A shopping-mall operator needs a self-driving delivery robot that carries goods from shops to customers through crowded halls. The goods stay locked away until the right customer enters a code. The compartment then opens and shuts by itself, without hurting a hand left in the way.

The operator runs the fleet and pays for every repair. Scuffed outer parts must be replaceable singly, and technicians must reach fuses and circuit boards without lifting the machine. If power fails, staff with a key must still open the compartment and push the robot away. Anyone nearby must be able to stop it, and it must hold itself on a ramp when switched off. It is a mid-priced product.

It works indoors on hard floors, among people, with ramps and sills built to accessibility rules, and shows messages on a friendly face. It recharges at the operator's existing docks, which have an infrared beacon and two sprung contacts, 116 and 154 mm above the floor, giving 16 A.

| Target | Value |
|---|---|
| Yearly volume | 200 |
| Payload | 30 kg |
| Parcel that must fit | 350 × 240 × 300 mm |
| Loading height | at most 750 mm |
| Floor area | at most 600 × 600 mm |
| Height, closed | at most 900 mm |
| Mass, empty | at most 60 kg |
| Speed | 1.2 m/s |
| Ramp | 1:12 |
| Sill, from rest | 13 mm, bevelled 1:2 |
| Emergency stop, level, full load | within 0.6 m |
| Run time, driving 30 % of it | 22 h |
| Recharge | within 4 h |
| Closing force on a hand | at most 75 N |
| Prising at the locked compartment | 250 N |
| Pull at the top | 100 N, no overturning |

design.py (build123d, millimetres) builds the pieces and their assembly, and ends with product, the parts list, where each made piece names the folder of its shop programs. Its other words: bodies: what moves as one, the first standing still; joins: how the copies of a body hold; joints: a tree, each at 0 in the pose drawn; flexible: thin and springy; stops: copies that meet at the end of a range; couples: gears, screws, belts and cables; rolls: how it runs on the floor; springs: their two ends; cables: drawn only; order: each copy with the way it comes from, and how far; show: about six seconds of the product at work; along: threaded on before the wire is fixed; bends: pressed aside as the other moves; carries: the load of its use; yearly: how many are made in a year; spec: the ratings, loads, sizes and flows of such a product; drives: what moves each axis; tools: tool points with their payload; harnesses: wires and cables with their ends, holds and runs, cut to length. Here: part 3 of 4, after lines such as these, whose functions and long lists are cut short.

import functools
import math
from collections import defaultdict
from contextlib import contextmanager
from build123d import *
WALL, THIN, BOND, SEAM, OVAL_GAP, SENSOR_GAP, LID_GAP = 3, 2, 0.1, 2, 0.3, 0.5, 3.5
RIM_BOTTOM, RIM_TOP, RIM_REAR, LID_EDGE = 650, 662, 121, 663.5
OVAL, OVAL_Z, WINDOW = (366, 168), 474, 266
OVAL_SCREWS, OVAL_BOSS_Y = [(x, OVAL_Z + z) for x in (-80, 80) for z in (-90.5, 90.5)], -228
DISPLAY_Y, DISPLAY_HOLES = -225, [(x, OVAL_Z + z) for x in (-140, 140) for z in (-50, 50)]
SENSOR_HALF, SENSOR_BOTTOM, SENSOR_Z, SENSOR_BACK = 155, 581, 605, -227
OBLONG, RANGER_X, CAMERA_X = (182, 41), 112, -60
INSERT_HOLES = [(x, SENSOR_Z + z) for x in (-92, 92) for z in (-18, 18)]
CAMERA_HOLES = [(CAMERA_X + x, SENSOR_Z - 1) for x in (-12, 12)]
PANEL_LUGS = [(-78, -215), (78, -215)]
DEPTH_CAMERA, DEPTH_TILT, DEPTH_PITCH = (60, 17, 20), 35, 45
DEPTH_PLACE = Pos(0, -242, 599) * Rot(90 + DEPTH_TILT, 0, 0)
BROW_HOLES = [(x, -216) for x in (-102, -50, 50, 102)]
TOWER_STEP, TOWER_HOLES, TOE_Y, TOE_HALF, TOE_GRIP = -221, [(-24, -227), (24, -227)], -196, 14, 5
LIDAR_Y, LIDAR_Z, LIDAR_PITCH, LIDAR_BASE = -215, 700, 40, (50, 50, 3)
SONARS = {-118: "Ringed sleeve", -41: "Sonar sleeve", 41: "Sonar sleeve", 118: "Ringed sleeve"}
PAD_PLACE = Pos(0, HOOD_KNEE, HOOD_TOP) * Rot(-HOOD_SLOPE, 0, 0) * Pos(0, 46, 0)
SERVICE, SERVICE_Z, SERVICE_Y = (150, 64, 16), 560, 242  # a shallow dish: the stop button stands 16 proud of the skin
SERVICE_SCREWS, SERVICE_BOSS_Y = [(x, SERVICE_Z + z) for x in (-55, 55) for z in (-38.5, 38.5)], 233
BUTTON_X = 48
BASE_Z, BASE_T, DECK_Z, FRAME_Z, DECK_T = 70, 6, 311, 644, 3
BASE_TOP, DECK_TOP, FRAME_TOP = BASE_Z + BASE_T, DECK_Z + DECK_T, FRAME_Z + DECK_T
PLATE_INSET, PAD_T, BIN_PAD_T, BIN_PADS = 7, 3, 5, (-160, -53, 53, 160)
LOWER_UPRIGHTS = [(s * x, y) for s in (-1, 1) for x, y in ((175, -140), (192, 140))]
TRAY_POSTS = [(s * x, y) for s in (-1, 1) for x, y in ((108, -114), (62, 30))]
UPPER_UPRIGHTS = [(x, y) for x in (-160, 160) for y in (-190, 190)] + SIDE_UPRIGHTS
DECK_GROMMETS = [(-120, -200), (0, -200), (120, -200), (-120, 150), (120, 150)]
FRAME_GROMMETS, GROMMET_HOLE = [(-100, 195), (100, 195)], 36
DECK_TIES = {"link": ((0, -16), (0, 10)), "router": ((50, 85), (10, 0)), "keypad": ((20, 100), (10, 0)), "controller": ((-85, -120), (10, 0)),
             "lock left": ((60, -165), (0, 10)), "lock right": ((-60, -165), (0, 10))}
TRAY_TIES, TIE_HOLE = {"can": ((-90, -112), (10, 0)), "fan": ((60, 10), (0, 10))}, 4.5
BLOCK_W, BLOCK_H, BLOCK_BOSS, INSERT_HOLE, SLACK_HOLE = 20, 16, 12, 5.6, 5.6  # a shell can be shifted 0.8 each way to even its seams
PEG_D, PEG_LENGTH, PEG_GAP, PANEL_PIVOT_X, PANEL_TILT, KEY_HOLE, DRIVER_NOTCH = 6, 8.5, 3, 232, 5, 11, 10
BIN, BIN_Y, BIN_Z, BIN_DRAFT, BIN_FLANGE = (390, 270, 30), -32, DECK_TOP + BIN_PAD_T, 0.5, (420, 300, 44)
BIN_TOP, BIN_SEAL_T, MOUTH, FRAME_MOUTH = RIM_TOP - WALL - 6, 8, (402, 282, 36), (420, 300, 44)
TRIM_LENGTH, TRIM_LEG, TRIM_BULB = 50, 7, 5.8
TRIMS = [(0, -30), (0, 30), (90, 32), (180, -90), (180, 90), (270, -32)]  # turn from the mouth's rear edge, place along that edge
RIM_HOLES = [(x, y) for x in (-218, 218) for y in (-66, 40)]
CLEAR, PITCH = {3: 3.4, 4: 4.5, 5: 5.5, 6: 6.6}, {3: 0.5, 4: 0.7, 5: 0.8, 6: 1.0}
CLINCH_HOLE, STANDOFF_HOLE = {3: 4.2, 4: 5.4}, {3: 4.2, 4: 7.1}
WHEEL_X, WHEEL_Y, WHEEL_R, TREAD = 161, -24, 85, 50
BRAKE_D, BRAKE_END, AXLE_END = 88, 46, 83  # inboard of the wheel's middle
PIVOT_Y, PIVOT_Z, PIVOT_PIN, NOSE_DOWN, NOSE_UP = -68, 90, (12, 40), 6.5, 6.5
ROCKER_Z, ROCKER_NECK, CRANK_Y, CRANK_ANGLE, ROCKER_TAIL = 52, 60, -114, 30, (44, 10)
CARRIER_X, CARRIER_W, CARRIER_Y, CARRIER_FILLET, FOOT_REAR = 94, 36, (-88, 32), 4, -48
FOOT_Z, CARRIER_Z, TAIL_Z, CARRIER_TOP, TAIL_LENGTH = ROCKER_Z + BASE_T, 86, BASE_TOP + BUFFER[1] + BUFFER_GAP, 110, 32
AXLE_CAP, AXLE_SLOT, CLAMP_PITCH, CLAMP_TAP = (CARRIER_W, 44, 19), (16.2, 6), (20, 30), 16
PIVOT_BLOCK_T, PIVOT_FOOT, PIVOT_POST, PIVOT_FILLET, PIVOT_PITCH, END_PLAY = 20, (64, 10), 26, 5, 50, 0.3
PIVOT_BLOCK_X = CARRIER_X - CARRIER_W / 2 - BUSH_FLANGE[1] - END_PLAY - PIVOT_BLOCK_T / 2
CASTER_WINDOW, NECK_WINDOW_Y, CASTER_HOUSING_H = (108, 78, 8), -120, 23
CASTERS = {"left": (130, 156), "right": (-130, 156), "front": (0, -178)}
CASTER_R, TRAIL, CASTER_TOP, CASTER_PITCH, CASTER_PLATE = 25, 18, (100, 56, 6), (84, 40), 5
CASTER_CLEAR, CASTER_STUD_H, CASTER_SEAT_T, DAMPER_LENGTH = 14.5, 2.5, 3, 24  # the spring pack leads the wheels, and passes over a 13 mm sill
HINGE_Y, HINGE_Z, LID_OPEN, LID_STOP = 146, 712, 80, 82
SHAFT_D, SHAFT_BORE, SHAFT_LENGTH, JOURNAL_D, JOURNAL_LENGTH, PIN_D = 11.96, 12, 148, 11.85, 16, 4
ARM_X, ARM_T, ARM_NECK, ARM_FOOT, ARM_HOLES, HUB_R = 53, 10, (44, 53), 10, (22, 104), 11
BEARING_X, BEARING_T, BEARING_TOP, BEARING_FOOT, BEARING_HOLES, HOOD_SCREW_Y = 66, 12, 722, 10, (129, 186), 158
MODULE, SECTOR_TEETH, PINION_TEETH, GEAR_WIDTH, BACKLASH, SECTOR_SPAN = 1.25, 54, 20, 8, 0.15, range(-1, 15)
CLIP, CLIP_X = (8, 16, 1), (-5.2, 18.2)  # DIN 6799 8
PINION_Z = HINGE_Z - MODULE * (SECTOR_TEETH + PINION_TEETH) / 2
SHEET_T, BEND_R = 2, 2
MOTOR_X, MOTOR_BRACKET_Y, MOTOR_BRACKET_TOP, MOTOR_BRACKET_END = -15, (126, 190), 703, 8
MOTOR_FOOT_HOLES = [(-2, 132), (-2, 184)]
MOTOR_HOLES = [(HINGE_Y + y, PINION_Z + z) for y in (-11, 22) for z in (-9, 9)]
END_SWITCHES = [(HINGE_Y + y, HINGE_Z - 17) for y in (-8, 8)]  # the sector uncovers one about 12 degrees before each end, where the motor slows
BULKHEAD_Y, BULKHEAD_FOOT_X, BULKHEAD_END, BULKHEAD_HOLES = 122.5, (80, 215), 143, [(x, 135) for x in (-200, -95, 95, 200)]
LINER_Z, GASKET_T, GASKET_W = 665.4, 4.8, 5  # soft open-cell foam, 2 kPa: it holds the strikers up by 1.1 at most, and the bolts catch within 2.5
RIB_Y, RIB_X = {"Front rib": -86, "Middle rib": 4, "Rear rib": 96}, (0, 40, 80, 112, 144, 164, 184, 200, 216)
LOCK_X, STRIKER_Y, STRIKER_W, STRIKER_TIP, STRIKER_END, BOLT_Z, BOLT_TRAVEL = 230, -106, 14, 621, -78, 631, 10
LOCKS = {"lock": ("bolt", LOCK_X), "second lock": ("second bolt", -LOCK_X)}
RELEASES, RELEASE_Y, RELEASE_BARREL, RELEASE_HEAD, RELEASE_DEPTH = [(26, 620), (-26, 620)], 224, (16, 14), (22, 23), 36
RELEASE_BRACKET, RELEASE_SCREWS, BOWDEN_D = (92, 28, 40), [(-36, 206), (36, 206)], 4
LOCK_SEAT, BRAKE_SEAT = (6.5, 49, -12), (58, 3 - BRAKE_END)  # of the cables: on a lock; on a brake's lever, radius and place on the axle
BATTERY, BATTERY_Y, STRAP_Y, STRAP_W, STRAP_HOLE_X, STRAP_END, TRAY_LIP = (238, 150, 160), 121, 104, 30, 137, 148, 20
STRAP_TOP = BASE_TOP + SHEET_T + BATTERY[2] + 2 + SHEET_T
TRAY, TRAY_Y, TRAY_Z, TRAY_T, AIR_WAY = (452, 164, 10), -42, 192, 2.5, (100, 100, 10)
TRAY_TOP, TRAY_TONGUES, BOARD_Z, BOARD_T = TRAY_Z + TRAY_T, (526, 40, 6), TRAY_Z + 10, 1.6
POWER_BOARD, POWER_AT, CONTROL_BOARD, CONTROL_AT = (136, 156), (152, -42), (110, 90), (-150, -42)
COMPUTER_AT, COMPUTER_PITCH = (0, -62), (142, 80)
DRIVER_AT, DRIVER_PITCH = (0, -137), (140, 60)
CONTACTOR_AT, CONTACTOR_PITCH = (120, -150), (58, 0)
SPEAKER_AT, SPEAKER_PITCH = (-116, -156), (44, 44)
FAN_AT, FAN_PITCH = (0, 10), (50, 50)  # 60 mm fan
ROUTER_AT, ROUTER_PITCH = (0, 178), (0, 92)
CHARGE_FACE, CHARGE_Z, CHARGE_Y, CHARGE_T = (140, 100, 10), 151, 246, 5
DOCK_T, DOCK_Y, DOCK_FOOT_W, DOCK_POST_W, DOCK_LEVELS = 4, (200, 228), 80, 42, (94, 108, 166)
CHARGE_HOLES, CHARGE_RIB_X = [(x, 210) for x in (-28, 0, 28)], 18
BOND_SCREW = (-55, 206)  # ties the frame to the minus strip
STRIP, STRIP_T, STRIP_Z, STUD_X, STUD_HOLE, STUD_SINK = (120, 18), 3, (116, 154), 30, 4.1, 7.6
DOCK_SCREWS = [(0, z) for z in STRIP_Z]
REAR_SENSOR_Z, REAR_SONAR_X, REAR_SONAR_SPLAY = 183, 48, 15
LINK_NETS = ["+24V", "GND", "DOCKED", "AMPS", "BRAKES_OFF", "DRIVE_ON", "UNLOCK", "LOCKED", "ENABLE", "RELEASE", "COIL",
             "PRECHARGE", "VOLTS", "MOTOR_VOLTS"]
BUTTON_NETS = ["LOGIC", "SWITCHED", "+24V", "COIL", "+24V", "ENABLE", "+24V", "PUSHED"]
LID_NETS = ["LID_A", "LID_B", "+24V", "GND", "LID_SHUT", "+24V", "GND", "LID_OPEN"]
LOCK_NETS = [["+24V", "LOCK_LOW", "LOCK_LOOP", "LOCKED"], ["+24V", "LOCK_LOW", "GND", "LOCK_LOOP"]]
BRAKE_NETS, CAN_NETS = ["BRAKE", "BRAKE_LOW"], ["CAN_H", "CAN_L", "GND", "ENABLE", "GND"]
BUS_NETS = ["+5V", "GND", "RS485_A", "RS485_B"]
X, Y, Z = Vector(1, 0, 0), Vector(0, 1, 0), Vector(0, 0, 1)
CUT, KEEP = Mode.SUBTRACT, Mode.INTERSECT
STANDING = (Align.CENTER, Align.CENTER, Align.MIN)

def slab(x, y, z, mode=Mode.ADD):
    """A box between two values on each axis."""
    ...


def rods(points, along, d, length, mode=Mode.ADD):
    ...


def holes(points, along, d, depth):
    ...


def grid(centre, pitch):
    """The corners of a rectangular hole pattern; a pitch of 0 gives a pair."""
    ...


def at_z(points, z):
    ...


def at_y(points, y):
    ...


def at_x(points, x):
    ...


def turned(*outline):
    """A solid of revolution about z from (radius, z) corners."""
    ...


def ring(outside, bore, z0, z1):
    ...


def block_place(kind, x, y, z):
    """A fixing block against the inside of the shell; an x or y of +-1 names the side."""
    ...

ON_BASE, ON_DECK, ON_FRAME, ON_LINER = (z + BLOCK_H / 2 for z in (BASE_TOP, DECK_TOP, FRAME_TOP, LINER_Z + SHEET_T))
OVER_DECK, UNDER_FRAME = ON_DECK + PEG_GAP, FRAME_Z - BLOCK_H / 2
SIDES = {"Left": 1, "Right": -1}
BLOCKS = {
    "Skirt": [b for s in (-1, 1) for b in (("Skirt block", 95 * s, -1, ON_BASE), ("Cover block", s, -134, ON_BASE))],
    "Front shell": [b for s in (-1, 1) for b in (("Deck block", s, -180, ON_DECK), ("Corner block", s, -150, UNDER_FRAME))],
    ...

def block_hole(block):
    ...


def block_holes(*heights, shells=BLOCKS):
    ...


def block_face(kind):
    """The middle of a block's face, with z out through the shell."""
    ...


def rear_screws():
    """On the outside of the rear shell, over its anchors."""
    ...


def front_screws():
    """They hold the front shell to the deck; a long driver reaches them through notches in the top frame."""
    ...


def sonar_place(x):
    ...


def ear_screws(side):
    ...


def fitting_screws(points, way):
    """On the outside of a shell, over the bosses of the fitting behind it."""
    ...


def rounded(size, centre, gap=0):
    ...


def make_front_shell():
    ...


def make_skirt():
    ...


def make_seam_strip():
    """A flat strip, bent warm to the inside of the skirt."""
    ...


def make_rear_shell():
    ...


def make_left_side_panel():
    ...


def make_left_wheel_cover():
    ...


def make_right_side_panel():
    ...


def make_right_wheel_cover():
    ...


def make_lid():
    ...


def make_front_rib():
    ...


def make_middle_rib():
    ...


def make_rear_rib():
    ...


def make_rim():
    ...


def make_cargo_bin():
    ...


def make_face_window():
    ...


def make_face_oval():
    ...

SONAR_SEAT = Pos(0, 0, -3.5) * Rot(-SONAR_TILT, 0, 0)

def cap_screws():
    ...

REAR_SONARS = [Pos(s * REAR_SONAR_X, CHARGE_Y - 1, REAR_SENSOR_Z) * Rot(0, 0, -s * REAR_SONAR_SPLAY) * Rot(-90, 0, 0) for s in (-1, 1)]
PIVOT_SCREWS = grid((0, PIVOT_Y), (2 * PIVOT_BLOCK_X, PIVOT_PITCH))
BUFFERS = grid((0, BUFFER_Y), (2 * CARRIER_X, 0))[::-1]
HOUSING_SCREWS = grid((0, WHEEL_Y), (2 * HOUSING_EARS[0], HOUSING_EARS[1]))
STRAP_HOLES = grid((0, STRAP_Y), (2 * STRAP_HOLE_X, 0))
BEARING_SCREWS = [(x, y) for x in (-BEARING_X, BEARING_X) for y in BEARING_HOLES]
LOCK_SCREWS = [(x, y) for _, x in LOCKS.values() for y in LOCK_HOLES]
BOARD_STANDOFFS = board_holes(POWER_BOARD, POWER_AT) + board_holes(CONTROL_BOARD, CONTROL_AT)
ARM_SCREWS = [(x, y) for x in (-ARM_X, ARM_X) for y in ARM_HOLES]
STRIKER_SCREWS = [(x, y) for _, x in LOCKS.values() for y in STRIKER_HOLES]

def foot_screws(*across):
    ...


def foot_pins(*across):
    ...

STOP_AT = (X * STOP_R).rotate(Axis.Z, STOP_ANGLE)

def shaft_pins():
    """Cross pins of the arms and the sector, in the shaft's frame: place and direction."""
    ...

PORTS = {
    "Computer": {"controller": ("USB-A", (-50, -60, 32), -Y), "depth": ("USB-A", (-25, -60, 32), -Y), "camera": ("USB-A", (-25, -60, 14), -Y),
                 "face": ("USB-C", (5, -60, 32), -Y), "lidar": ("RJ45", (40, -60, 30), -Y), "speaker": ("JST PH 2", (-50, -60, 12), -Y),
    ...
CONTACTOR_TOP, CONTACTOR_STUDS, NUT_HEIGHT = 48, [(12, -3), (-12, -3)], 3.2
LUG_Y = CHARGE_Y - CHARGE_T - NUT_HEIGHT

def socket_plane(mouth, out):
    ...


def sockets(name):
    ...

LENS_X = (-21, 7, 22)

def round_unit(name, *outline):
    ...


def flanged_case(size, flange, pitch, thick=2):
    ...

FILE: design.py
def make_contactor():
    with BuildPart() as part:
        add(flanged_case((44, 42, CONTACTOR_TOP), (70, 16), CONTACTOR_PITCH))
        rods(at_z(CONTACTOR_STUDS, CONTACTOR_TOP), Z, 4, 9)
        sockets("Contactor")
    return part.part


def make_router():
    with BuildPart() as part:
        add(flanged_case((100, 80, 30), (30, 104), ROUTER_PITCH))
        sockets("Router")
    return part.part


def make_antenna():
    return turned((0, 0), (5, 0), (5, 25), (6, 28), (4, 150), (0, 152))

def make_speaker():
    with BuildPart() as part:
        extrude(rounded((54, 54, 5), (0, 0)), 2)
        add(turned((0, 2), (24, 2), (16, 14), (16, 26), (0, 26)))
        add(turned((0, 0), (22, 0), (8, 8), (0, 6)), mode=CUT)
        holes(at_z(grid((0, 0), SPEAKER_PITCH), 0), Z, CLEAR[4], 2)
    return part.part


def make_fan():
    with BuildPart() as part:
        extrude(rounded((60, 60, 4), (0, 0)), 15)
        holes([(0, 0, 0)], Z, 57, 15)
        rods([(0, 0, 1)], Z, 24, 14)
        with Locations((0, 0, 8)), PolarLocations(19.5, 7):
            Box(19, 12, 1, rotation=(40, 0, 0))
        holes(at_z(grid((0, 0), FAN_PITCH), 0), Z, CLEAR[4], 15)
    return part.part


def make_fan_filter():
    with BuildPart() as part:
        with BuildSketch():
            RectangleRounded(60, 60, 4)
            with GridLocations(13, 13, 4, 4):
                Rectangle(12, 12, mode=CUT)
        extrude(amount=-1.5)
    return part.part


def make_battery():
    with BuildPart() as part:
        Box(*BATTERY, align=STANDING)
        fillet(part.edges(), 4)
        sockets("Battery")
    return part.part


def make_stop_button():
    with BuildPart() as part:
        add(round_unit("Stop button", (0, -36), (11, -36), (11, 0), (14.5, 0), (14.5, 5), (9, 6), (9, 12), (19, 13), (19, 19), (13, 23), (0, 24)))
        slab((-1.4, 1.4), (-12.7, -10), (-2.5, 0))  # key
    return part.part


def make_push_button():
    return round_unit("Power switch", (0, -30), (9.5, -30), (9.5, 0), (11, 0), (10.5, 2), (8, 2), (8, 1.5), (0, 1.5))


def make_grommet():
    groove = GROMMET_HOLE / 2
    return turned((15, -1), (16, -2), (21, -2), (21, 0), (groove, 0), (groove, DECK_T), (21, DECK_T), (21, DECK_T + 2),
                  (16, DECK_T + 2), (15, DECK_T + 1))


def make_edge_trim():
    """A channel that grips the plate's edge, which lies along x, and a soft bulb in front of it."""
    with BuildPart() as part:
        with BuildSketch(Plane.YZ):
            add(rounded((TRIM_LEG + TRIM_BULB, DECK_T + 3, 1.4), ((TRIM_LEG - TRIM_BULB) / 2, 0)))
            add(rounded((TRIM_BULB - 2, DECK_T + 1.4, 1), (-TRIM_BULB / 2 - 0.2, 0)), mode=CUT)
            Rectangle(TRIM_LEG, DECK_T - 0.2, align=(Align.MIN, Align.CENTER), mode=CUT)
        extrude(amount=TRIM_LENGTH / 2, both=True)
    return part.part


def make_release_lock():
    """A quarter turn of its key winds in two Bowden cables, which leave at the back."""
    (d, flats), (head, long) = RELEASE_BARREL, RELEASE_HEAD
    with BuildPart() as part:
        add(turned((0, -RELEASE_DEPTH), (6.5, -RELEASE_DEPTH), (6.5, -14), (d / 2, -14), (d / 2, 0), (head / 2, 0), (head / 2, long - 1),
                   (head / 2 - 1, long), (6, long), (6, long - 0.5), (0, long - 0.5)))
        for side in (-1, 1):
            slab((side * flats / 2, side * d), (-d, d), (-RELEASE_DEPTH, 0), CUT)
        slab((-1, 1), (-4, 4), (long - 6, long), CUT)  # keyway
    return part.part


def make_screw(d, length, head, high, domed=True):
    with BuildPart() as part:
        crown = head / 4 if domed else head / 2 - 0.3
        add(turned((0, -length), (d / 2, -length), (d / 2, 0), (head / 2, 0), (head / 2, high * (0.3 if domed else 0.9)),
                   (crown, high), (0, high)))
        with BuildSketch(Plane.XY.offset(high)):
            RegularPolygon(0.36 * d, 6)
        extrude(amount=-high / 2, mode=CUT)
    return part.part


def make_button_screw(d, length):
    return make_screw(d, length, {3: 5.7, 4: 7.6, 5: 9.5, 6: 10.5}[d], 0.55 * d)  # ISO 7380


def make_flanged_screw(length):
    with BuildPart() as part:
        add(make_button_screw(4, length))
        rods([(0, 0, 0)], Z, 9.4, 0.8)  # ISO 7380-2
    return part.part


def make_charging_stud():
    r = STUD_SINK / 2 - 0.05
    return turned((0, 0), (r, 0), (2, r - 2), (2, 16), (0, 16))


def make_nut(d, flats, high):
    with BuildPart() as part:
        with BuildSketch():
            RegularPolygon(flats / 2, 6, major_radius=False)
            Circle(d / 2, mode=CUT)
        extrude(amount=high)
    return part.part


def make_clinch_nut(d, body, high):
    shank = CLINCH_HOLE[d] / 2
    return turned((d / 2, -0.9), (shank, -0.9), (shank, 0), (body / 2, 0), (body / 2, high), (d / 2, high))


def make_cross_pin():
    with BuildPart() as part:
        add(ring(PIN_D, 0.6 * PIN_D, 0, 2 * HUB_R))  # ISO 8752
        slab((0, PIN_D), (-0.15, 0.15), (0, 2 * HUB_R), CUT)
    return part.part


def make_dowel(d, length):
    r, c = d / 2, d / 10  # ISO 2338
    return turned((0, 0), (r - c, 0), (r, c), (r, length - c), (r - c, length), (0, length))


# ================================================================ places, joins and order of assembly
AT, BODIES, JOINS, STEPS = defaultdict(list), defaultdict(list, chassis=[]), [], [[]]


def copy(name, place=Location(), body="chassis"):
    AT[name].append(place)
    BODIES[body].append(f"{name}-{len(AT[name])}")
    return BODIES[body][-1]


def step(copies, way=Z, travel=60):
    STEPS[-1].append({"put": copies, "from": [round(v, 4) for v in way], "travel": travel} if STEPS[-1] else {"put": copies})
    return copies


def put(name, places, way=Z, travel=60, body="chassis", join=None):
    """Copies of one piece, fitted in one step; join: what they are fixed to, and how."""
    copies = step([copy(name, p, body) for p in (places if isinstance(places, list) else [places])], way, travel)
    JOINS.extend([c, *join] for c in copies if join)
    return copies if isinstance(places, list) else copies[0]


def fasten(name, points, way, body="chassis", join=None):
    """Screws, nuts or inserts that come from the side way."""
    return put(name, [Plane(Vector(p), z_dir=way).location for p in points], way, 35, body, join)


@contextmanager
def group(name, way, travel):
    """A sub-assembly that is built aside, then fitted."""
    STEPS.append([])
    yield
    steps = STEPS.pop()
    STEPS[-1].append({"group": name, "steps": steps})
    step(["@" + name], way, travel)


def come_by(*moves, **turn):
    """The last step's way in, from its place outward."""
    STEPS[-1][-1] = {"put": STEPS[-1][-1]["put"], **turn, "path": list(moves)}


def set_insert(block, name, body="chassis"):
    way = Z if block[3] == UNDER_FRAME else -Z
    fasten("Insert M4", [Vector(*block_hole(block), block[3]) + way * BLOCK_H / 2], way, body, (name, "press"))


def bond_blocks(shell, body="chassis"):
    """Each block's pips drop into its dimples; the glue is a methacrylate."""
    for block in BLOCKS[shell]:
        place = block_place(*block)
        bonded = put(block[0], place, -Plane(place * block_face(block[0])).z_dir, 30, body, (shell + "-1", "glue"))
        if block[3] in (UNDER_FRAME, ON_LINER):
            set_insert(block, bonded, body)


def screw_blocks(shell, body="chassis"):
    seats = {ON_BASE: (20, BASE_TOP + BLOCK_H, Z), ON_DECK: (25, DECK_TOP + BLOCK_H, Z), UNDER_FRAME: (10, FRAME_TOP, Z), ON_LINER: (10, LINER_Z, -Z)}
    for height, (length, z, way) in seats.items():
        if points := block_holes(height, shells=[shell]):
            fasten(f"Flanged screw M4x{length}", at_z(points, z), way, body)
            come_by(list(way * 350))


def fit_anchors(height):
    for block, screw in zip(BLOCKS["Rear shell"], rear_screws()):
        if block[3] == height:
            with group(f"{block[0].lower()} {len(AT[block[0]]) + 1}", Z, 40):
                anchor = put(block[0], block_place(*block))
                fasten("Insert M4", [block_place(*block).position - screw.z_dir * BOND], screw.z_dir, join=(anchor, "press"))
                if height != ON_BASE:
                    set_insert(block, anchor)
    length, z, way = (20, BASE_TOP + BLOCK_H, Z) if height == ON_BASE else (10, height - BLOCK_H / 2 - DECK_T, -Z)
    fasten(f"Flanged screw M4x{length}", at_z(block_holes(height, shells=["Rear shell"]), z), way)


def fit_behind(name, screws, way, travel):
    """A fitting behind its shell: its inserts go in first, and its screws come from outside."""
    with group(name.lower(), way, travel):
        fitting = put(name, Location())
        for screw in screws:
            fasten("Insert M4", [screw.origin - screw.z_dir * (WALL + 2.5 * BOND)], screw.z_dir, join=(fitting, "press"))
    for screw in screws:
        put("Security screw", screw.location, screw.z_dir)


def fit_caster(name, body="chassis"):
    x, y = CASTERS[name]
    fork, axle_y = f"{name} caster fork", y + TRAIL
    step([copy("Caster plate", Pos(x, y, 0), body), copy("Caster fork", Pos(x, y, 0), fork),
          copy("Caster axle", across(x, axle_y, CASTER_R), fork), copy("Caster stud", Pos(x, y - 17, CASTER_SEAT_T + DAMPER_LENGTH), fork),
          *[copy(part, Pos(x + 13 * s, y - 17, 0), fork) for s in (-1, 1) for part in ("Caster damper", "Caster stud")],
          *[copy("Caster nut", across(x + 29 * s, axle_y, CASTER_R, s), fork) for s in (-1, 1)],
          *[copy("Caster wheel", across(x + 14 * s, axle_y, CASTER_R), f"{name} caster wheels") for s in (-1, 1)]], -Z, 80)
    fasten("Screw M5x10", at_z(grid((x, y), CASTER_PITCH), BASE_Z - CASTER_PLATE), -Z, body)


def across(x, y, z, side=1):
    """A frame whose z runs across the robot, with y up."""
    return Plane((x, y, z), x_dir=Y * side, z_dir=X * side).location


FORWARD, BACKWARD = Rot(90, 0, 0), Rot(-90, 0, 0)

# Screws into metal get medium-strength threadlocker.

# Base plate and rear casters
put("Base plate", Pos(0, 0, BASE_Z))
fasten("Rocker buffer", at_z(BUFFERS, BASE_TOP), Z)
put("Rocker pad", [Pos(s * ROCKER_TAIL[0], ROCKER_TAIL[1], BASE_Z - PAD_T) for s in SIDES.values()], -Z, join=("Base plate-1", "glue"))
fit_caster("left")
fit_caster("right")

# Rocker: pins square the carriers on the plate, and the pivot blocks are tightened last, in line with the bushes
for side, s in SIDES.items():
    with group(f"{side.lower()} carrier", Z, 80):
        carrier = put("Wheel carrier", Pos(s * CARRIER_X, 0, 0), body="rocker")
        put("Pivot bush", across(s * (CARRIER_X - CARRIER_W / 2), PIVOT_Y, PIVOT_Z, -s), X * -s, body="rocker", join=(carrier, "press"))
        with group(f"{side.lower()} pivot", X * -s, 60):
            block = put("Pivot block", across(s * PIVOT_BLOCK_X - PIVOT_BLOCK_T / 2, PIVOT_Y, PIVOT_Z))
            put("Pivot pin", across(s * (PIVOT_BLOCK_X - PIVOT_BLOCK_T / 2), PIVOT_Y, PIVOT_Z, s), X * -s, join=(block, "press"))
with group("rocker plate", -Z, 80):
    put("Rocker plate", Location(), body="rocker")
    fit_caster("front", "rocker")
for k, s in enumerate(SIDES.values(), 1):
    put("Cross pin", [Pos(*p, ROCKER_Z) for p in foot_pins(s * CARRIER_X)], -Z, 40, "rocker", (f"Wheel carrier-{k}", "press"))
fasten("Screw M6x16", at_z(foot_screws(-CARRIER_X, CARRIER_X), ROCKER_Z), -Z, "rocker")
fasten("Screw M6x16", at_z(PIVOT_SCREWS, BASE_TOP + PIVOT_FOOT[1]), Z)

# Drive wheels, from below
for side, s in SIDES.items():
    wheel, hub, cap_z = f"{side.lower()} wheel", across(s * WHEEL_X, WHEEL_Y, WHEEL_R, s), 2 * WHEEL_R - CARRIER_Z
    with group(f"{side.lower()} drive", -Z, 200):
        step([copy("Hub stator", hub, "rocker"), copy("Hub brake", hub, "rocker"), copy("Hub rotor", hub, wheel), copy("Tyre", hub, wheel),
              *[copy("Hub bearing", hub * Pos(0, 0, z), wheel) for z in (-18, 8.2)]])
        put("Hub cap", hub, X * s, 40, wheel)
        fasten("Screw M4x8", [(hub * Pos(*p, 25)).position for p in cap_screws()], X * s, wheel)
    put("Axle cap", Pos(s * CARRIER_X, WHEEL_Y, cap_z), -Z, 100, "rocker")
    fasten("Cap screw M6x30", at_z(grid((s * CARRIER_X, WHEEL_Y), CLAMP_PITCH), cap_z - AXLE_CAP[2]), -Z, "rocker")
put("Wheel housing", [Pos(0, WHEEL_Y, 0) * Rot(0, 0, turn) for turn in (0, 180)], Z, 130)
fasten("Screw M4x8", at_z(HOUSING_SCREWS, BASE_TOP + THIN), Z)

# Units on the base plate
put("Caster housing", Pos(0, 0, BASE_TOP))
for name, centre, pitch, z, screw, seat in (("Wheel driver", DRIVER_AT, DRIVER_PITCH, BASE_TOP + CASTER_HOUSING_H, "Screw M4x30", 2),
                                            ("Contactor", CONTACTOR_AT, CONTACTOR_PITCH, BASE_TOP, "Screw M4x8", 2),
                                            ("Speaker", SPEAKER_AT, SPEAKER_PITCH, BASE_TOP, "Screw M4x8", 2),
                                            ("Fan", FAN_AT, FAN_PITCH, BASE_TOP, "Screw M4x20", 15)):
    put(name, Pos(*centre, z), Z, 130)
    fasten(screw, at_z(grid(centre, pitch), z + seat), Z)
put("Fan filter", Pos(*FAN_AT, BASE_Z), -Z, join=("Base plate-1", "magnet"))
with group("charging block", Z, 130):
    put("Charge insulator", Location())
    fasten("Insert M4", at_y(DOCK_SCREWS, DOCK_Y[1]), -Y, join=("Charge insulator-1", "press"))
    for k, z in enumerate(STRIP_Z):
        with group(f"strip {k + 1}", Y, 40):
            strip = put("Charging strip", Pos(0, CHARGE_Y + 1, z) * FORWARD)
            put("Stud M4x16", [Pos(x, CHARGE_Y + 1, z) * FORWARD for x in (-STUD_X, STUD_X)], Y, 30, join=(strip, "solder"))
        fasten("Nut M4", [(x, CHARGE_Y - CHARGE_T, z) for x in (-STUD_X, STUD_X)], -Y)
    for place in REAR_SONARS:
        put("Sonar", place, Plane(place).z_dir, 40, join=("Charge insulator-1", "glue"))
    put("Dock receiver", Pos(0, CHARGE_Y, REAR_SENSOR_Z) * BACKWARD, Y, 40)
    fasten("Sensor ring", [(0, CHARGE_Y - CHARGE_T, REAR_SENSOR_Z)], -Y)
    put("Dock bracket", Location(), -Y)
    fasten("Screw M4x12", at_y(DOCK_SCREWS, DOCK_Y[1] - DOCK_T), -Y)
fasten("Screw M5x10", at_z(CHARGE_HOLES, BASE_TOP + DOCK_T), Z)
fit_anchors(ON_BASE)
put("Tray post", [Pos(*p, BASE_TOP) for p in TRAY_POSTS], Z, 130)
put("Lower upright", [Pos(*p, BASE_TOP) for p in LOWER_UPRIGHTS], Z, 130)
BASE_OPEN = fasten("Screw M5x16", at_z(TRAY_POSTS + LOWER_UPRIGHTS, BASE_Z), -Z)[0]

# Skirt and wheel covers, while their screws are open to the top
with group("skirt", -Y, 200):
    put("Skirt", Location())
    put("Seam strip", Location(), Y, 160, join=("Skirt-1", "glue"))
    bond_blocks("Skirt")
    for x, kind in SONARS.items():
        mouth = sonar_place(x)
        sleeve = put(kind, mouth.location, -mouth.z_dir, 30, join=("Skirt-1", "glue"))
        put("Sonar", mouth.location * SONAR_SEAT, Plane(mouth.location * SONAR_SEAT).z_dir, 40, join=(sleeve, "glue"))
screw_blocks("Skirt")
for side, s in SIDES.items():
    with group(f"{side.lower()} wheel cover", X * s, 100):
        put(f"{side} wheel cover", Location())
        bond_blocks(f"{side} wheel cover")
    screw_blocks(f"{side} wheel cover")

# Electronics tray
with group("tray", Z, 140):
    put("Electronics tray", Pos(0, 0, TRAY_Z))
    put("Standoff M3x10", [Pos(*p, TRAY_Z) for p in BOARD_STANDOFFS], -Z, 20, join=("Electronics tray-1", "press"))
    fasten("Clinch nut M4", at_z(grid(COMPUTER_AT, COMPUTER_PITCH), TRAY_Z), -Z, join=("Electronics tray-1", "press"))
fasten("Screw M5x10", at_z(TRAY_POSTS, TRAY_TOP), Z)
put("Computer", Pos(*COMPUTER_AT, TRAY_TOP))
fasten("Screw M4x8", at_z(grid(COMPUTER_AT, COMPUTER_PITCH), TRAY_TOP + 2), Z)
put("Power board", Pos(*POWER_AT, BOARD_Z))
put("Control board", Pos(*CONTROL_AT, BOARD_Z))
BAY_OPEN = fasten("Screw M3x8", at_z(BOARD_STANDOFFS, BOARD_Z + BOARD_T), Z)[0]

# The lugs are bolted on before the battery goes in; each nut is drawn closed on its seat
fasten("Nut M4", [(AT["Contactor"][0] * Pos(*p, CONTACTOR_TOP)).position for p in CONTACTOR_STUDS], Z)
fasten("Nut M4", [(STUD_X, LUG_Y, z) for z in STRIP_Z] + [(-STUD_X, LUG_Y, STRIP_Z[0])], -Y)
FRAME_SCREW = fasten("Screw M4x8", [(*BOND_SCREW, BASE_TOP)], Z)[0]

# Battery: in service it leaves by the back, after the rear shell, the charging block and the strap
put("Battery tray", Pos(0, BATTERY_Y, BASE_TOP), Z, 240)
put("Battery", Pos(0, BATTERY_Y, BASE_TOP + SHEET_T), Z, 240)
with group("battery strap", Z, 240):
    put("Battery strap", Pos(0, STRAP_Y, BASE_TOP + SHEET_T))
    put("Battery pad", Pos(0, STRAP_Y, STRAP_TOP - SHEET_T - PAD_T), -Z, 180, join=("Battery strap-1", "glue"))
BATTERY_IN = fasten("Screw M5x10", at_z(STRAP_HOLES, BASE_TOP + 2 * SHEET_T), Z)[0]

# Frame
with group("deck", Z, 60):
    put("Bin deck", Pos(0, 0, DECK_Z))
    fasten("Clinch nut M4", at_z(grid(ROUTER_AT, ROUTER_PITCH) + front_screws(), DECK_Z), -Z, join=("Bin deck-1", "press"))
    fit_anchors(ON_DECK)
    put("Grommet", [Pos(*p, DECK_Z) for p in DECK_GROMMETS], Z, 20)
    put("Bin pad", [Pos(x, BIN_Y + 5, DECK_TOP) for x in BIN_PADS], join=("Bin deck-1", "glue"))
    step([copy("Router", Pos(*ROUTER_AT, DECK_TOP)), *[copy("Antenna", Pos(x, ROUTER_AT[1] + 25, DECK_TOP + 30)) for x in (-38, 38)]])
    fasten("Screw M4x8", at_z(grid(ROUTER_AT, ROUTER_PITCH), DECK_TOP + 2), Z)
    put("Upper upright", [Pos(*p, DECK_TOP) for p in UPPER_UPRIGHTS], Z, 200)
    fasten("Screw M5x16", at_z(UPPER_UPRIGHTS, DECK_Z), -Z)
fasten("Screw M5x16", at_z(LOWER_UPRIGHTS, DECK_TOP), Z)
with group("top frame", Z, 60):
    put("Top frame", Pos(0, 0, FRAME_Z))
    fasten("Clinch nut M4", at_z(BEARING_SCREWS + MOTOR_FOOT_HOLES + BULKHEAD_HOLES, FRAME_Z), -Z, join=("Top frame-1", "press"))
    fasten("Clinch nut M3", at_z(BROW_HOLES, FRAME_Z), -Z, join=("Top frame-1", "press"))
    put("Standoff M4x15", [Pos(*p, FRAME_Z) for p in RIM_HOLES], -Z, 20, join=("Top frame-1", "press"))
    for turn, along in TRIMS:
        place = Pos(0, BIN_Y, FRAME_Z + DECK_T / 2) * Rot(0, 0, turn) * Pos(along, FRAME_MOUTH[turn % 180 == 0] / 2, 0)
        put("Edge trim", place, -Plane(place).y_dir, 20, join=("Top frame-1", "clamp"))
    with group("key releases", -Z, 60):
        put("Release bracket", Location())
        fasten("Clinch nut M4", at_z(RELEASE_SCREWS, FRAME_Z - SHEET_T), -Z, join=("Release bracket-1", "press"))
        put("Release lock", [Pos(*p) * BACKWARD for p in at_y(RELEASES, RELEASE_Y)], Y, 60)
        fasten("Release nut", at_y(RELEASES, RELEASE_Y - SHEET_T), -Y)
    fasten("Screw M4x10", at_z(RELEASE_SCREWS, FRAME_TOP), Z)
    put("Grommet", [Pos(*p, FRAME_Z) for p in FRAME_GROMMETS], Z, 20)
    fit_anchors(ON_FRAME)
    for bolt, x in LOCKS.values():
        step([copy("Lock body", Pos(x, STRIKER_Y, BOLT_Z)), copy("Lock bolt", Pos(x, STRIKER_Y, BOLT_Z), bolt)], -Z)
    fasten("Screw M4x8", at_z(LOCK_SCREWS, FRAME_TOP), Z)
    with group("lid drive", Z, 60):
        put("Motor bracket", Location())
        motor = across(MOTOR_X, HINGE_Y, PINION_Z)
        step([copy("Lid gearmotor", motor), copy("Gearmotor shaft", motor, "pinion")], -X)
        fasten("Screw M3x8", at_x(MOTOR_HOLES, MOTOR_X + SHEET_T), X)
        put("End switch", [across(*p) for p in at_x(END_SWITCHES, MOTOR_X)], -X)
        fasten("Thin nut M5", at_x(END_SWITCHES, MOTOR_X), -X)
        fasten("Thin nut M5", at_x(END_SWITCHES, MOTOR_X + SHEET_T), X)
    fasten("Screw M4x8", at_z(MOTOR_FOOT_HOLES, FRAME_TOP + SHEET_T), Z)
    # The roller clutch grips only to lift: the lid shuts by what the counterbalance leaves of its weight as the motor runs back,
    # so the motor cannot add to a pinch, which is under 50 N at the rear seam. If the lid lags behind the motor, it is lifted again.
    pinion = across(-GEAR_WIDTH / 2, HINGE_Y, PINION_Z) * Rot(0, 0, 180 / PINION_TEETH)
    put("Shaft clip", across(CLIP_X[0], HINGE_Y, PINION_Z), -Y, 30, "pinion", ("Gearmotor shaft-1", "snap"))
    with group("pinion", X, 40):
        put("Pinion", pinion, body="pinion")
        put("Roller clutch", pinion, X, 30, "pinion", ("Pinion-1", "press"))
    put("Shaft clip", across(CLIP_X[1], HINGE_Y, PINION_Z), -Y, 30, "pinion", ("Gearmotor shaft-1", "snap"))
    put("Bulkhead", Location(), Z, 80)
    fasten("Screw M4x8", at_z(BULKHEAD_HOLES, FRAME_TOP + SHEET_T), Z)
FRAME_UP = fasten("Screw M5x16", at_z(UPPER_UPRIGHTS, FRAME_TOP), Z)[0]

# Shells
with group("front shell", -Y, 200):
    put("Front shell", Location())
    bond_blocks("Front shell")
    fit_behind("Face oval", fitting_screws(OVAL_SCREWS, -Y), Y, 160)
    put("Face window", Location(), -Y, 40, join=("Face oval-1", "glue"))
    fasten("Insert M3", at_y(DISPLAY_HOLES, DISPLAY_Y), Y, join=("Face oval-1", "press"))
    put("Face display", Pos(0, DISPLAY_Y, OVAL_Z) * FORWARD, Y, 140)
    fasten("Screw M3x6", at_y(DISPLAY_HOLES, DISPLAY_Y + 2), Y)
screw_blocks("Front shell")
with group("sensor panel", -Y, 80):
    put("Sensor panel", Location())
    fasten("Insert M3", at_z(PANEL_LUGS, FRAME_Z), Z, join=("Sensor panel-1", "press"))
    put("Range sensor", [Pos(x, SENSOR_BACK - 2, SENSOR_Z - 1) * FORWARD for x in (-RANGER_X, RANGER_X)], -Y, 40)
    fasten("Sensor ring", [(x, SENSOR_BACK, SENSOR_Z - 1) for x in (-RANGER_X, RANGER_X)], Y)
    put("Sensor insert", Location(), Y)
    fasten("Tapping screw", at_y(INSERT_HOLES, SENSOR_BACK + WALL), Y)
    lens_axis = Plane(DEPTH_PLACE).z_dir
    step([copy("Depth camera", DEPTH_PLACE), *[copy("Camera lens", DEPTH_PLACE * Pos(x, 0, 0)) for x in LENS_X]], lens_axis, 50)
    fasten("Screw M3x8", [(DEPTH_PLACE * Pos(*p, -DEPTH_CAMERA[2] - 2.5)).position for p in grid((0, 0), (DEPTH_PITCH, 0))], -lens_axis)
    put("Front camera", Pos(CAMERA_X, SENSOR_BACK + WALL, SENSOR_Z - 1) * FORWARD, Y, 40)
    fasten("Tapping screw", at_y(CAMERA_HOLES, SENSOR_BACK + WALL + 2), Y)
fasten("Screw M3x8", at_z(PANEL_LUGS, FRAME_TOP), Z)
with group("rear shell", Y, 220):
    put("Rear shell", Location())
    fit_behind("Service panel", fitting_screws(SERVICE_SCREWS, Y), -Y, 200)
    put("Stop button", Pos(0, SERVICE_Y, SERVICE_Z) * BACKWARD, Y, 80)
    put("Power switch", Pos(BUTTON_X, SERVICE_Y, SERVICE_Z) * BACKWARD, Y, 80)
    put("Release button", Pos(-BUTTON_X, SERVICE_Y, SERVICE_Z) * BACKWARD, Y, 80)
    fasten("Stop button nut", [(0, SERVICE_Y - WALL, SERVICE_Z)], -Y)
    fasten("Button nut", [(x, SERVICE_Y - WALL, SERVICE_Z) for x in (-BUTTON_X, BUTTON_X)], -Y)
for screw in rear_screws():
    SIDES_OPEN = put("Security screw", screw.location, screw.z_dir)

# Compartment, rim and forehead
put("Cargo bin", Location(), Z, 420)
with group("rim", Z, 100):
    put("Rim", Location())
    put("Bin seal", Pos(0, BIN_Y, RIM_TOP - WALL - BIN_SEAL_T), -Z, join=("Rim-1", "glue"))
come_by([0, 0, 12], [0, -12, 0], [0, 0, 100])
fasten("Screw M4x12", at_z(RIM_HOLES, RIM_TOP), Z)
with group("forehead", Z, 120):
    put("Lidar bracket", Location())
    put("Forehead strap", Location(), -Y, 40, join=("Lidar bracket-1", "glue"))
    put("Lidar", Pos(0, LIDAR_Y, LIDAR_Z))
    fasten("Screw M3x8", at_z(grid((0, LIDAR_Y), (LIDAR_PITCH, 0)), LIDAR_Z - 3), -Z)
    put("Brow", Location(), -Z)
    fasten("Tapping screw", at_z(TOWER_HOLES, RIM_TOP - WALL), -Z)
come_by([0, -TOE_GRIP - 1, 0], [0, 0, 120])
fasten("Screw M3x10", at_z(BROW_HOLES, FRAME_TOP + 4), Z)

# Side panels, the way to boards and fuses: pegs into the deck, the top swung in and screwed
for side, s in SIDES.items():
    with group(f"{side.lower()} side panel", X * s, 100):
        put(f"{side} side panel", Location())
        bond_blocks(f"{side} side panel")
    come_by([0, 0, PEG_LENGTH], [100 * s, 0, 0], turn={"at": [PANEL_PIVOT_X * s, 0, DECK_Z + DECK_T / 2], "axis": [0, s, 0], "angle": PANEL_TILT})
    screw_blocks(f"{side} side panel")

# Lid with its hinge
SHAFT_PLACE = Plane((0, HINGE_Y, HINGE_Z), x_dir=-Z, z_dir=X)
with group("lid", Z, 150):
    put("Lid", Location(), body="lid")
    bond_blocks("Lid", "lid")
    for side, s in SIDES.items():
        put(f"{side} ear", Location(), Z, 40, "lid")
        for p, normal in ear_screws(s):
            fasten("Tapping screw", [p - normal * (WALL + 0.05)], -normal, "lid")
    for name, y in RIB_Y.items():
        rib = put(name, Pos(0, y + WALL, LINER_Z + SHEET_T) * FORWARD, -Z, 80, "lid", ("Lid-1", "glue"))
        JOINS.append([rib, "Lid liner-1", "glue"])
    with group("liner", -Z, 60):
        put("Lid liner", Pos(0, 0, LINER_Z), body="lid")
        fasten("Clinch nut M3", at_z(STRIKER_SCREWS, LINER_Z + SHEET_T), Z, "lid", ("Lid liner-1", "press"))
        put("Striker", [Pos(x, 0, 0) for _, x in LOCKS.values()], -Z, body="lid")
        fasten("Screw M3x6", at_z(STRIKER_SCREWS, LINER_Z - SHEET_T), -Z, "lid")
        put("Lid gasket", Pos(0, BIN_Y, LINER_Z - GASKET_T), -Z, 60, "lid", ("Lid liner-1", "glue"))
        arms = put("Hinge arm", [across(x - ARM_T / 2, HINGE_Y, HINGE_Z) for x in (-ARM_X, ARM_X)], body="lid")
        for name, arm, s in zip(("Stop pin", "Long stop pin"), arms, (-1, 1)):
            put(name, across(s * (BEARING_X + BEARING_T / 2), HINGE_Y + STOP_AT.X, HINGE_Z + STOP_AT.Y, -s), X * s, 30, "lid", (arm, "press"))
        fasten("Screw M4x10", at_z(ARM_SCREWS, LINER_Z), -Z, "lid")
        sector = put("Sector gear", SHAFT_PLACE.offset(-GEAR_WIDTH / 2).location, body="lid")
        with group("counterbalance", -Y, 30):
            put("Lid spring", across(0, HINGE_Y, HINGE_Z))
            put("Spring arbor", across(GEAR_WIDTH / 2 + END_PLAY, HINGE_Y, HINGE_Z), -X, 60, "lid")
        put("Hinge shaft", SHAFT_PLACE.location, X, 350, "lid")
        for hub, (p, way) in zip((arms[0], sector, arms[1]), shaft_pins()):
            pin = SHAFT_PLACE.location * Plane(p - way * HUB_R, z_dir=way).location
            put("Cross pin", pin, -Plane(pin).z_dir, 40, "lid", (hub, "press"))
    screw_blocks("Lid", "lid")
    for side, s in SIDES.items():
        with group(f"{side.lower()} hinge block", X * s, 220):
            block = put("Hinge block", across(s * BEARING_X - BEARING_T / 2, HINGE_Y, HINGE_Z))
            put("Hinge bush", across(s * (BEARING_X - BEARING_T / 2), HINGE_Y, HINGE_Z, -s), X * -s, 30, join=(block, "press"))
STEPS[-1][-1]["aside"] = {f"Lock bolt-{k}": [0, BOLT_TRAVEL, 0] for k in (1, 2)}
fasten("Screw M4x16", at_z(BEARING_SCREWS, FRAME_TOP + BEARING_FOOT), Z)
with group("hinge cover", Z, 80):
    put("Hinge cover", Location())
    put("Gear guard", Location(), -Z, 40, join=("Hinge cover-1", "glue"))
    put("Keypad display", PAD_PLACE, Plane(PAD_PLACE).z_dir, 30, join=("Hinge cover-1", "glue"))

fasten("Screw M3x8", at_z(grid((0, HOOD_SCREW_Y), (2 * BEARING_X, 0)), BEARING_TOP + 3), Z)


# ================================================================ wiring
USB_NETS = ["+5V", "USB_DM", "USB_DP", "GND"]
LAN_PINS = {"TX_P": 1, "TX_N": 2, "RX_P": 3, "RX_N": 6}  # 100BASE-TX
PHASES, FEEDBACK = ["U", "V", "W"], ["+5V", "GND", "HALL_U", "HALL_V", "HALL_W", "ENC_A", "ENC_B", "NTC"]
SIGNAL_COLOURS = ["yellow", "white", "green", "blue", "orange", "brown", "violet", "grey"]


def colour(net, pin):
    return "black" if net == "GND" else "red" if net[0] == "+" or net in ("BAT", "DOCK", "LOGIC", "MOTORS") else SIGNAL_COLOURS[(pin - 1) % 8]


def end(name, by, mouth, out, k=1, **more):
    plane = Plane(AT[name][k - 1] * socket_plane(mouth, out).location)
    return {"on": f"{name}-{k}", "by": by, "at": list(plane.origin), "out": list(plane.z_dir), "row": list(plane.x_dir), **more}


def port(name, socket="", k=1, **more):
    return end(name, *PORTS[name][socket], k, **more)


def power(ref, **more):
    return {"board": "Power board-1", "ref": ref, **more}


def control(ref, **more):
    return {"board": "Control board-1", "ref": ref, **more}


def breakout(at, along):
    return {"at": list(at), "along": list(along)}


def post_tie(post, face, z, d, along=Z, name="Lower upright"):
    """A cable tie round an upright, with the bundle of diameter d on one face."""
    posts = {"Lower upright": LOWER_UPRIGHTS, "Upper upright": UPPER_UPRIGHTS, "Tray post": TRAY_POSTS}[name]
    return {"tie": f"{name}-{post + 1}", **breakout(Vector(*posts[post], z) + face * (10.2 + d / 2), along)}


def riser(post, face, d, top):
    return {hold: post_tie(post, face, z, d, name="Upper upright") for hold, z in (("low", 400), ("high", top))}


def deck_tie(name, d, along):
    return {"tie": "Bin deck-1", **breakout((*DECK_TIES[name][0], DECK_Z - 0.2 - d / 2), along)}


def tray_tie(name, along):
    return {"tie": "Electronics tray-1", **breakout((*TRAY_TIES[name][0], TRAY_TOP + 1.7), along)}


def wires(nets, size, amps, a="a", b="b", first=1):
    """One wire a net, from pin first onward at a to pin 1 onward at b."""
    return [[net, f"{a}.{first + k}", f"{b}.{k + 1}", f"{size} {colour(net, first + k)}", amps] for k, net in enumerate(nets)]


def usb(a, b, amps, to_pins=False):
    cores = {"cores": [[net, str(pin), str(pin), colour(net, pin), amps] for pin, net in enumerate(USB_NETS, 1)]} if to_pins else {}
    return {"kind": "USB cable", "d": 3.2, "from": a, "to": b, "amps": amps, **cores}


def covered(cover, *via):
    return {"via": list(via), "cover": cover}


def harness(name, after, ends, runs, holds=None, **conductors):
    return {"name": name, "after": after, "ends": ends, "holds": holds or {}, "runs": runs, **conductors}


def jumper(name, after, a, b, via, holds=None, cover=None, **conductors):
    run = ["a", *via, "b"]
    return harness(name, after, {"a": a, "b": b}, [covered(cover, *run) if cover else run], holds, **conductors)


def charge_ring(k, side=1):
    return {"on": f"Stud M4x16-{2 * k + 1 + (side > 0)}", "by": "ring M4", "at": [side * STUD_X, LUG_Y, STRIP_Z[k]], "out": [side, 0, 0],
            "row": [0, -1, 0]}


def contactor_ring(k, out):
    return end("Contactor", "ring M4", (*CONTACTOR_STUDS[k], CONTACTOR_TOP), out, row=[0, 0, 1])


FRONT_RIGHT, REAR_RIGHT, FRONT_LEFT, REAR_LEFT = range(4)
HARNESSES = [
    jumper("Battery", BATTERY_IN, port("Battery"), power("J1"), [170, [140, 42, 284]], wires=wires(["GND", "BAT"], "AWG12 silicone", 16)),
    harness("Charging", BAY_OPEN, {"a": power("J2", keyed="black housing"), "minus": charge_ring(0), "plus": charge_ring(1)},
            [covered("braid", "a", 200, [176, 75, 285], "post", 160, [160, 185, 150], "fork"), ["fork", 85, "plus"], ["fork", 85, "minus"]],
            {"post": post_tie(REAR_LEFT, -X, 225, 9, -Z), "fork": breakout((115, 214, 135), -X)},
            wires=[["GND", "a.1", "minus.1", "AWG12 silicone black", 16], ["DOCK", "a.2", "plus.1", "AWG12 silicone red", 16]]),
    jumper("Frame bond", FRAME_SCREW, charge_ring(0, -1),
           {"on": FRAME_SCREW, "by": "ring M4", "at": [*BOND_SCREW, BASE_TOP], "out": [-1, 0, 0], "row": [0, 0, 1]}, [86],
           wires=[["GND", "a.1", "b.1", "AWG12 silicone green", 0.01]]),
    harness("Contactor", BAY_OPEN, {"a": power("J3", keyed="red housing"), "in": contactor_ring(0, X), "out": contactor_ring(1, -X)},
            [["a", 175, [198, -128, 272], [190, -160, 240], "post", 80, "in"], ["post", 175, [125, -182, 160], [72, -170, 145], "out"]],
            {"post": post_tie(FRONT_LEFT, -Y, 190, 6.4, -Z)},
            wires=[["MOTORS", "a.1", "out.1", "AWG14 silicone orange", 12], ["DRIVE", "a.2", "in.1", "AWG14 silicone red", 12]]),
    jumper("Drive supply", BAY_OPEN, power("J14"), port("Wheel driver", "supply"), [115, [212, -126, 258], "post", 270, [170, -178, 150], [60, -176, 175]],
           {"post": post_tie(FRONT_LEFT, X, 205, 6.4, -Z)}, wires=wires(["GND", "MOTORS"], "AWG14 silicone", 12)),
    jumper("Contactor coil", BAY_OPEN, power("J5"), port("Contactor"), [65, "post", 100], {"post": post_tie(FRONT_LEFT, -X, 205, 3, -Z)},
           "twisted", wires=wires(["COIL", "COIL_LOW"], "AWG24", 0.1)),
    *[harness(f"{side} motor", BASE_OPEN,
              {"a": end("Hub stator", "lead", (0, 0, -AXLE_END), -Z, k, pitch=0.3),
               "phases": port("Wheel driver", f"{side} phases", keyed="side label"),
               "sensors": port("Wheel driver", f"{side} sensors", keyed="side label")},
              [covered("sleeve", "a", 130, [38 * s, -26, 122], "fork"), ["fork", 53, "phases"], ["fork", 60, "sensors"]],
              {"fork": breakout((34 * s, -66, 170), -Y)},
              wires=wires(PHASES, "AWG16 silicone", 7, b="phases") + wires(FEEDBACK, "AWG26 flex", 0.05, b="sensors", first=4))
      for k, (side, s) in enumerate(SIDES.items(), 1)],
    harness("Brakes", BAY_OPEN, {"a": power("J13"), **{side: end("Hub brake", "lead", (0, 36, -BRAKE_END), -Z, k) for k, side in enumerate(SIDES, 1)}},
            [covered("sleeve", "a", 150, [140, -128, 232], [110, -140, 200], "post"),
             covered("twisted", "post", 175, [92, -122, 140], [76, -96, 150], [76, -45, 140], "Left"),
             covered("twisted", "post", 250, [88, -126, 138], [70, -80, 165], [45, 10, 182], "tray", 165, [-46, 10, 170], [-76, -20, 135], "Right")],
            {"post": post_tie(FRONT_LEFT, -Y, 157, 4, -Z, "Tray post"),
             "tray": {"tie": "Electronics tray-1", **breakout((0, 30, TRAY_Z - 1.7), -X)}},
            wires=wires(BRAKE_NETS, "AWG24 flex", 0.35, b="Left") + wires(BRAKE_NETS, "AWG24 flex", 0.35, b="Right", first=3)),
    jumper("CAN", BAY_OPEN, control("J3"), port("Wheel driver", "can"), [60, "tray", 105, [-80, -138, 188]],
           {"tray": tray_tie("can", -Y)}, "twisted", wires=wires(CAN_NETS, "AWG24", 0.05)),
    jumper("Computer supply", BAY_OPEN, power("J7"), port("Computer", "supply"), [120, [78, -25, 245], [68, 14, 235]], cover="twisted",
           wires=wires(["+12V_PC", "GND"], "AWG20", 3.3)),
    jumper("Fan", BAY_OPEN, power("J9"), end("Fan", "lead", (30, 20, 8), X), [80, [80, -12, 220], [77, 5, 201], "tray", 145, [42, 11, 190]],
           {"tray": tray_tie("fan", -X)}, "twisted", wires=wires(["+12V", "GND"], "AWG24", 0.1)),
    jumper("Controller", FRAME_UP, port("Computer", "controller"), control("J2", out=[0, 0, 1]), [140, [-65, -172, 270], "deck", 120],
           {"deck": deck_tie("controller", 3.2, Y)}, cables=[usb("a", "b", 0.1)]),
    jumper("Board link", FRAME_UP, power("J6"), control("J1"), [155, "deck", 160], {"deck": deck_tie("link", 7, -X)}, "braid",
           wires=wires(LINK_NETS, "AWG24", 0.6)),
    jumper("Router data", FRAME_UP, port("Computer", "router"), port("Router", "data"), [120, "deck", 170, [95, 135, 285], [113, 146, 312]],
           {"deck": deck_tie("router", 3.2, Y)}, cables=[{"kind": "Cat6 slim patch cable", "d": 3.2, "from": "a", "to": "b"}]),
    jumper("Router supply", FRAME_UP, power("J10"), port("Router", "supply"), [275, [122, 50, 248], [118, 150, 280], [113, 157, 312]],
           cover="twisted", wires=wires(["+12V", "GND"], "AWG24", 0.5)),
    jumper("Lock", FRAME_UP, power("J11", keyed="side label"), port("Lock body"),
           [275, [130, -170, 262], [128, -204, 312], [165, -208, 350], "low", 121, "high", 180, [215, -160, 580]],
           riser(FRONT_LEFT, X, 4, 520), "sleeve", wires=wires(LOCK_NETS[0], "AWG24", 0.35)),
    jumper("Second lock", FRAME_UP, power("J12", keyed="side label"), port("Lock body", k=2),
           [155, [105, -140, 285], "left", 121, "right", 205, [-105, -175, 292], [-129, -196, 312], [-165, -208, 350], "low", 121, "high", 180,
            [-215, -160, 580]],
           {side: deck_tie(f"lock {side}", 4, -X) for side in ("left", "right")} | riser(FRONT_RIGHT, -X, 4, 520), "sleeve",
           wires=wires(LOCK_NETS[1], "AWG24", 0.35)),
    harness("Lid drive", FRAME_UP,
            {"a": control("J6"), "motor": port("Lid gearmotor"),
             **{name: end("End switch", "lead", (0, 0, -12), -Z, k, pitch=1) for k, name in ((1, "shut"), (2, "open"))}},
            [covered("braid", "a", 315, [-145, 80, 262], [-120, 150, 312], "low", 161, "high", 165, [-100, 195, 645], "fork"),
             ["fork", 50, [-42, 228, 678], "motor"], ["fork", 41, "can", 66, [-40, 155, 695], "shut"], ["can", 51, "open"]],
            {**riser(REAR_RIGHT, X, 5.4, 560), "fork": breakout((-62, 212, 686), X),
             "can": {"tie": "Lid gearmotor-1", **breakout((-33, 192, PINION_Z + 15.6), -Y)}},
            wires=wires(LID_NETS[:2], "AWG24", 0.55, b="motor") + wires(LID_NETS[2:5], "AWG24", 0.02, b="shut", first=3)
            + wires(LID_NETS[5:], "AWG24", 0.02, b="open", first=6)),
    jumper("Keypad", FRAME_UP, port("Computer", "keypad"), port("Keypad display"),
           [125, "deck", 275, [70, 150, 270], [127, 144, 312], "low", 141, "high", 270, [130, 170, 595], [100, 195, 645], [60, 205, 675]],
           {"deck": deck_tie("keypad", 3.2, Y), **riser(REAR_LEFT, -Y, 3.2, 540)}, cables=[usb("a", "b", 0.2, True)]),
    harness("Sonars", BAY_OPEN, {"a": control("J4"), **{f"s{k}": port("Sonar", k=k + len(REAR_SONARS)) for k in (1, 2, 3, 4)}},
            [covered("twisted", "a", 150, [-158, -120, 235], [-160, -156, 215], "post", 125, "s1", 95, "s2", 105, "s3", 95, "s4")],
            {"post": post_tie(FRONT_RIGHT, -Y, 175, 2.4, -Z)},
            wires=[w for a, b in (("a", "s1"), ("s1", "s2"), ("s2", "s3"), ("s3", "s4")) for w in wires(BUS_NETS, "AWG28", 0.08, a, b)]),
    harness("Rear sensors", BAY_OPEN, {"a": control("J7"), "s1": port("Sonar"), "dock": port("Dock receiver"), "s2": port("Sonar", k=2)},
            [covered("twisted", "a", 235, [-186, 60, 275], "post", 205, [-140, 200, 195], [-70, 206, 188], "s1", 55, "dock", 55, "s2")],
            {"post": post_tie(REAR_RIGHT, X, 230, 2.4, -Z)},
            wires=wires(BUS_NETS, "AWG28", 0.06, b="s1")
            + [w for a, b in (("s1", "dock"), ("dock", "s2")) for w in wires(BUS_NETS, "AWG30", 0.06, a, b)]),
    jumper("Speaker", BAY_OPEN, port("Computer", "speaker"), port("Speaker"), [165, [-95, -168, 185]], cover="twisted",
           wires=wires(["SPEAKER_P", "SPEAKER_N"], "AWG24", 0.8)),
    jumper("Face", SIDES_OPEN, port("Computer", "face"), port("Face display"), [235, [0, -200, 312]], cables=[usb("a", "b", 1.2)]),
    harness("Sensor head", SIDES_OPEN,
            {"a": control("J5"), "usb1": port("Computer", "depth"), "usb2": port("Computer", "camera"), "depth": port("Depth camera"),
             "camera": port("Front camera", keyed="blue label"), "r1": port("Range sensor"), "r2": port("Range sensor", k=2)},
            [covered("twisted", "a", 155, [-135, -140, 245], "fork"), ["usb1", 140, [-70, -185, 232], "fork"],
             ["usb2", 165, [-75, -200, 218], "fork"],
             covered("spiral", "fork", 130, [-122, -200, 312], "low", 101, "high"),
             ["high", 235, [-100, -187, 590], [-30, -192, 630], "depth"],
             ["high", 155, [-85, -195, 570], "camera"], covered("twisted", "high", 130, "r1", 270, [0, -205, 575], "r2")],
            {"fork": breakout((-116, -200, 280), Z), **riser(FRONT_RIGHT, X, 7.5, 500)},
            wires=wires(BUS_NETS, "AWG30", 0.08, b="r1") + wires(BUS_NETS, "AWG30", 0.04, "r1", "r2"),
            cables=[usb("usb1", "depth", 0.4), usb("usb2", "camera", 0.2, True)]),
    harness("Lidar", SIDES_OPEN, {"a": power("J8"), "lan": port("Computer", "lidar"), "b": port("Lidar")},
            [["a", 130, [105, -150, 240], "fork"], ["lan", 130, [80, -190, 232], "fork"],
             covered("sleeve", "fork", 135, [114, -197, 312], "low", 101, "high", 295, [60, -200, 600], [18, -208, 645], "b")],
            {"fork": breakout((110, -197, 280), Z), **riser(FRONT_LEFT, -X, 5.4, 500)}, wires=wires(["+12V", "GND"], "AWG24", 0.35),
            cables=[{"kind": "2x2x0.08 twisted pair data cable", "d": 3.2, "from": "lan", "to": "b",
                     "cores": [[net, str(pin), str(k), colour(net, k), 0.01] for k, (net, pin) in enumerate(LAN_PINS.items(), 3)]}]),
    harness("Buttons", SIDES_OPEN,
            {"a": power("J4", amps=8.5), "switch": port("Power switch", keyed="red housing"), "stop": port("Stop button"),
             "release": port("Release button", keyed="white housing")},
            [covered("braid", "a", 290, [138, 80, 252], [127, 156, 312], "low", 81, "high", 95, "fork"), ["fork", 65, "switch"],
             ["fork", 115, [30, 175, 555], "stop"], ["fork", 175, [-10, 168, 548], "release"]],
            {**riser(REAR_LEFT, -X, 6.5, 480), "fork": breakout((95, 180, 550), -X)},
            wires=wires(BUTTON_NETS[:2], "AWG18", 5.2, b="switch") + wires(BUTTON_NETS[2:6], "AWG22", 1.3, b="stop", first=3)
            + wires(BUTTON_NETS[6:], "AWG22", 0.7, b="release", first=7)),
]


def bowden(release, side, way, body="chassis"):
    """From the back of a key cylinder; way: places and headings, the last of them on body."""
    x, z = RELEASES[release]
    way = [((x + side * 3, RELEASE_Y - RELEASE_DEPTH, z), -Y), *way]
    return {"d": BOWDEN_D, "finish": "black plastic",
            "through": [[body if p is way[-1][0] else "chassis", list(p), list(Vector(heading).normalized())] for p, heading in way]}


def lock_cable(side, turn):
    x, y, z = Vector(LOCK_X, STRIKER_Y, BOLT_Z) + LOCK_SEAT
    return bowden(0, side, [(turn, X * side), ((side * 180, *turn[1:]), X * side), ((side * x, 80, z), -Y), ((side * x, y, z), -Y)])


def brake_cable(side, drop, grommet):
    x, z = side * (WHEEL_X + BRAKE_SEAT[1]), WHEEL_R + BRAKE_SEAT[0]
    return bowden(1, side, [(drop, -Z), ((*grommet, DECK_Z + 30), -Z), ((*grommet, DECK_Z), -Z), ((side * 138, 85, 195), (0, -1, -1)),
                            ((x, 10, z + 2), (-side, -12, -2)), ((x, WHEEL_Y + 5, z), -Y)], "rocker")


RELEASE_CABLES = [lock_cable(1, (80, 136, 619)), lock_cable(-1, (-30, 134, 626)),
                  brake_cable(1, (-10, 138, 560), (120, 150)), brake_cable(-1, (-45, 138, 560), (-114, 143))]


def placed(name, piece):
    return [place * piece for place in AT[name]]


if __name__ == "__main__":
    assembly = Compound(children=[
        *placed("Front shell", make_front_shell()),  # Front shell
        *placed("Rear shell", make_rear_shell()),  # Rear shell
        *placed("Skirt", make_skirt()),  # Skirt
        *placed("Left side panel", make_left_side_panel()),  # Left side panel
        *placed("Right side panel", make_right_side_panel()),  # Right side panel
        *placed("Left wheel cover", make_left_wheel_cover()),  # Left wheel cover
        *placed("Right wheel cover", make_right_wheel_cover()),  # Right wheel cover
        *placed("Lid", make_lid()),  # Lid
        *placed("Front rib", make_front_rib()),  # Front rib
        *placed("Middle rib", make_middle_rib()),  # Middle rib
        *placed("Rear rib", make_rear_rib()),  # Rear rib
        *placed("Seam strip", make_seam_strip()),  # Seam strip
        *placed("Rim", make_rim()),  # Rim
        *placed("Cargo bin", make_cargo_bin()),  # Cargo bin
        *placed("Face window", make_face_window()),  # Face window
        *placed("Face oval", make_face_oval()),  # Face oval
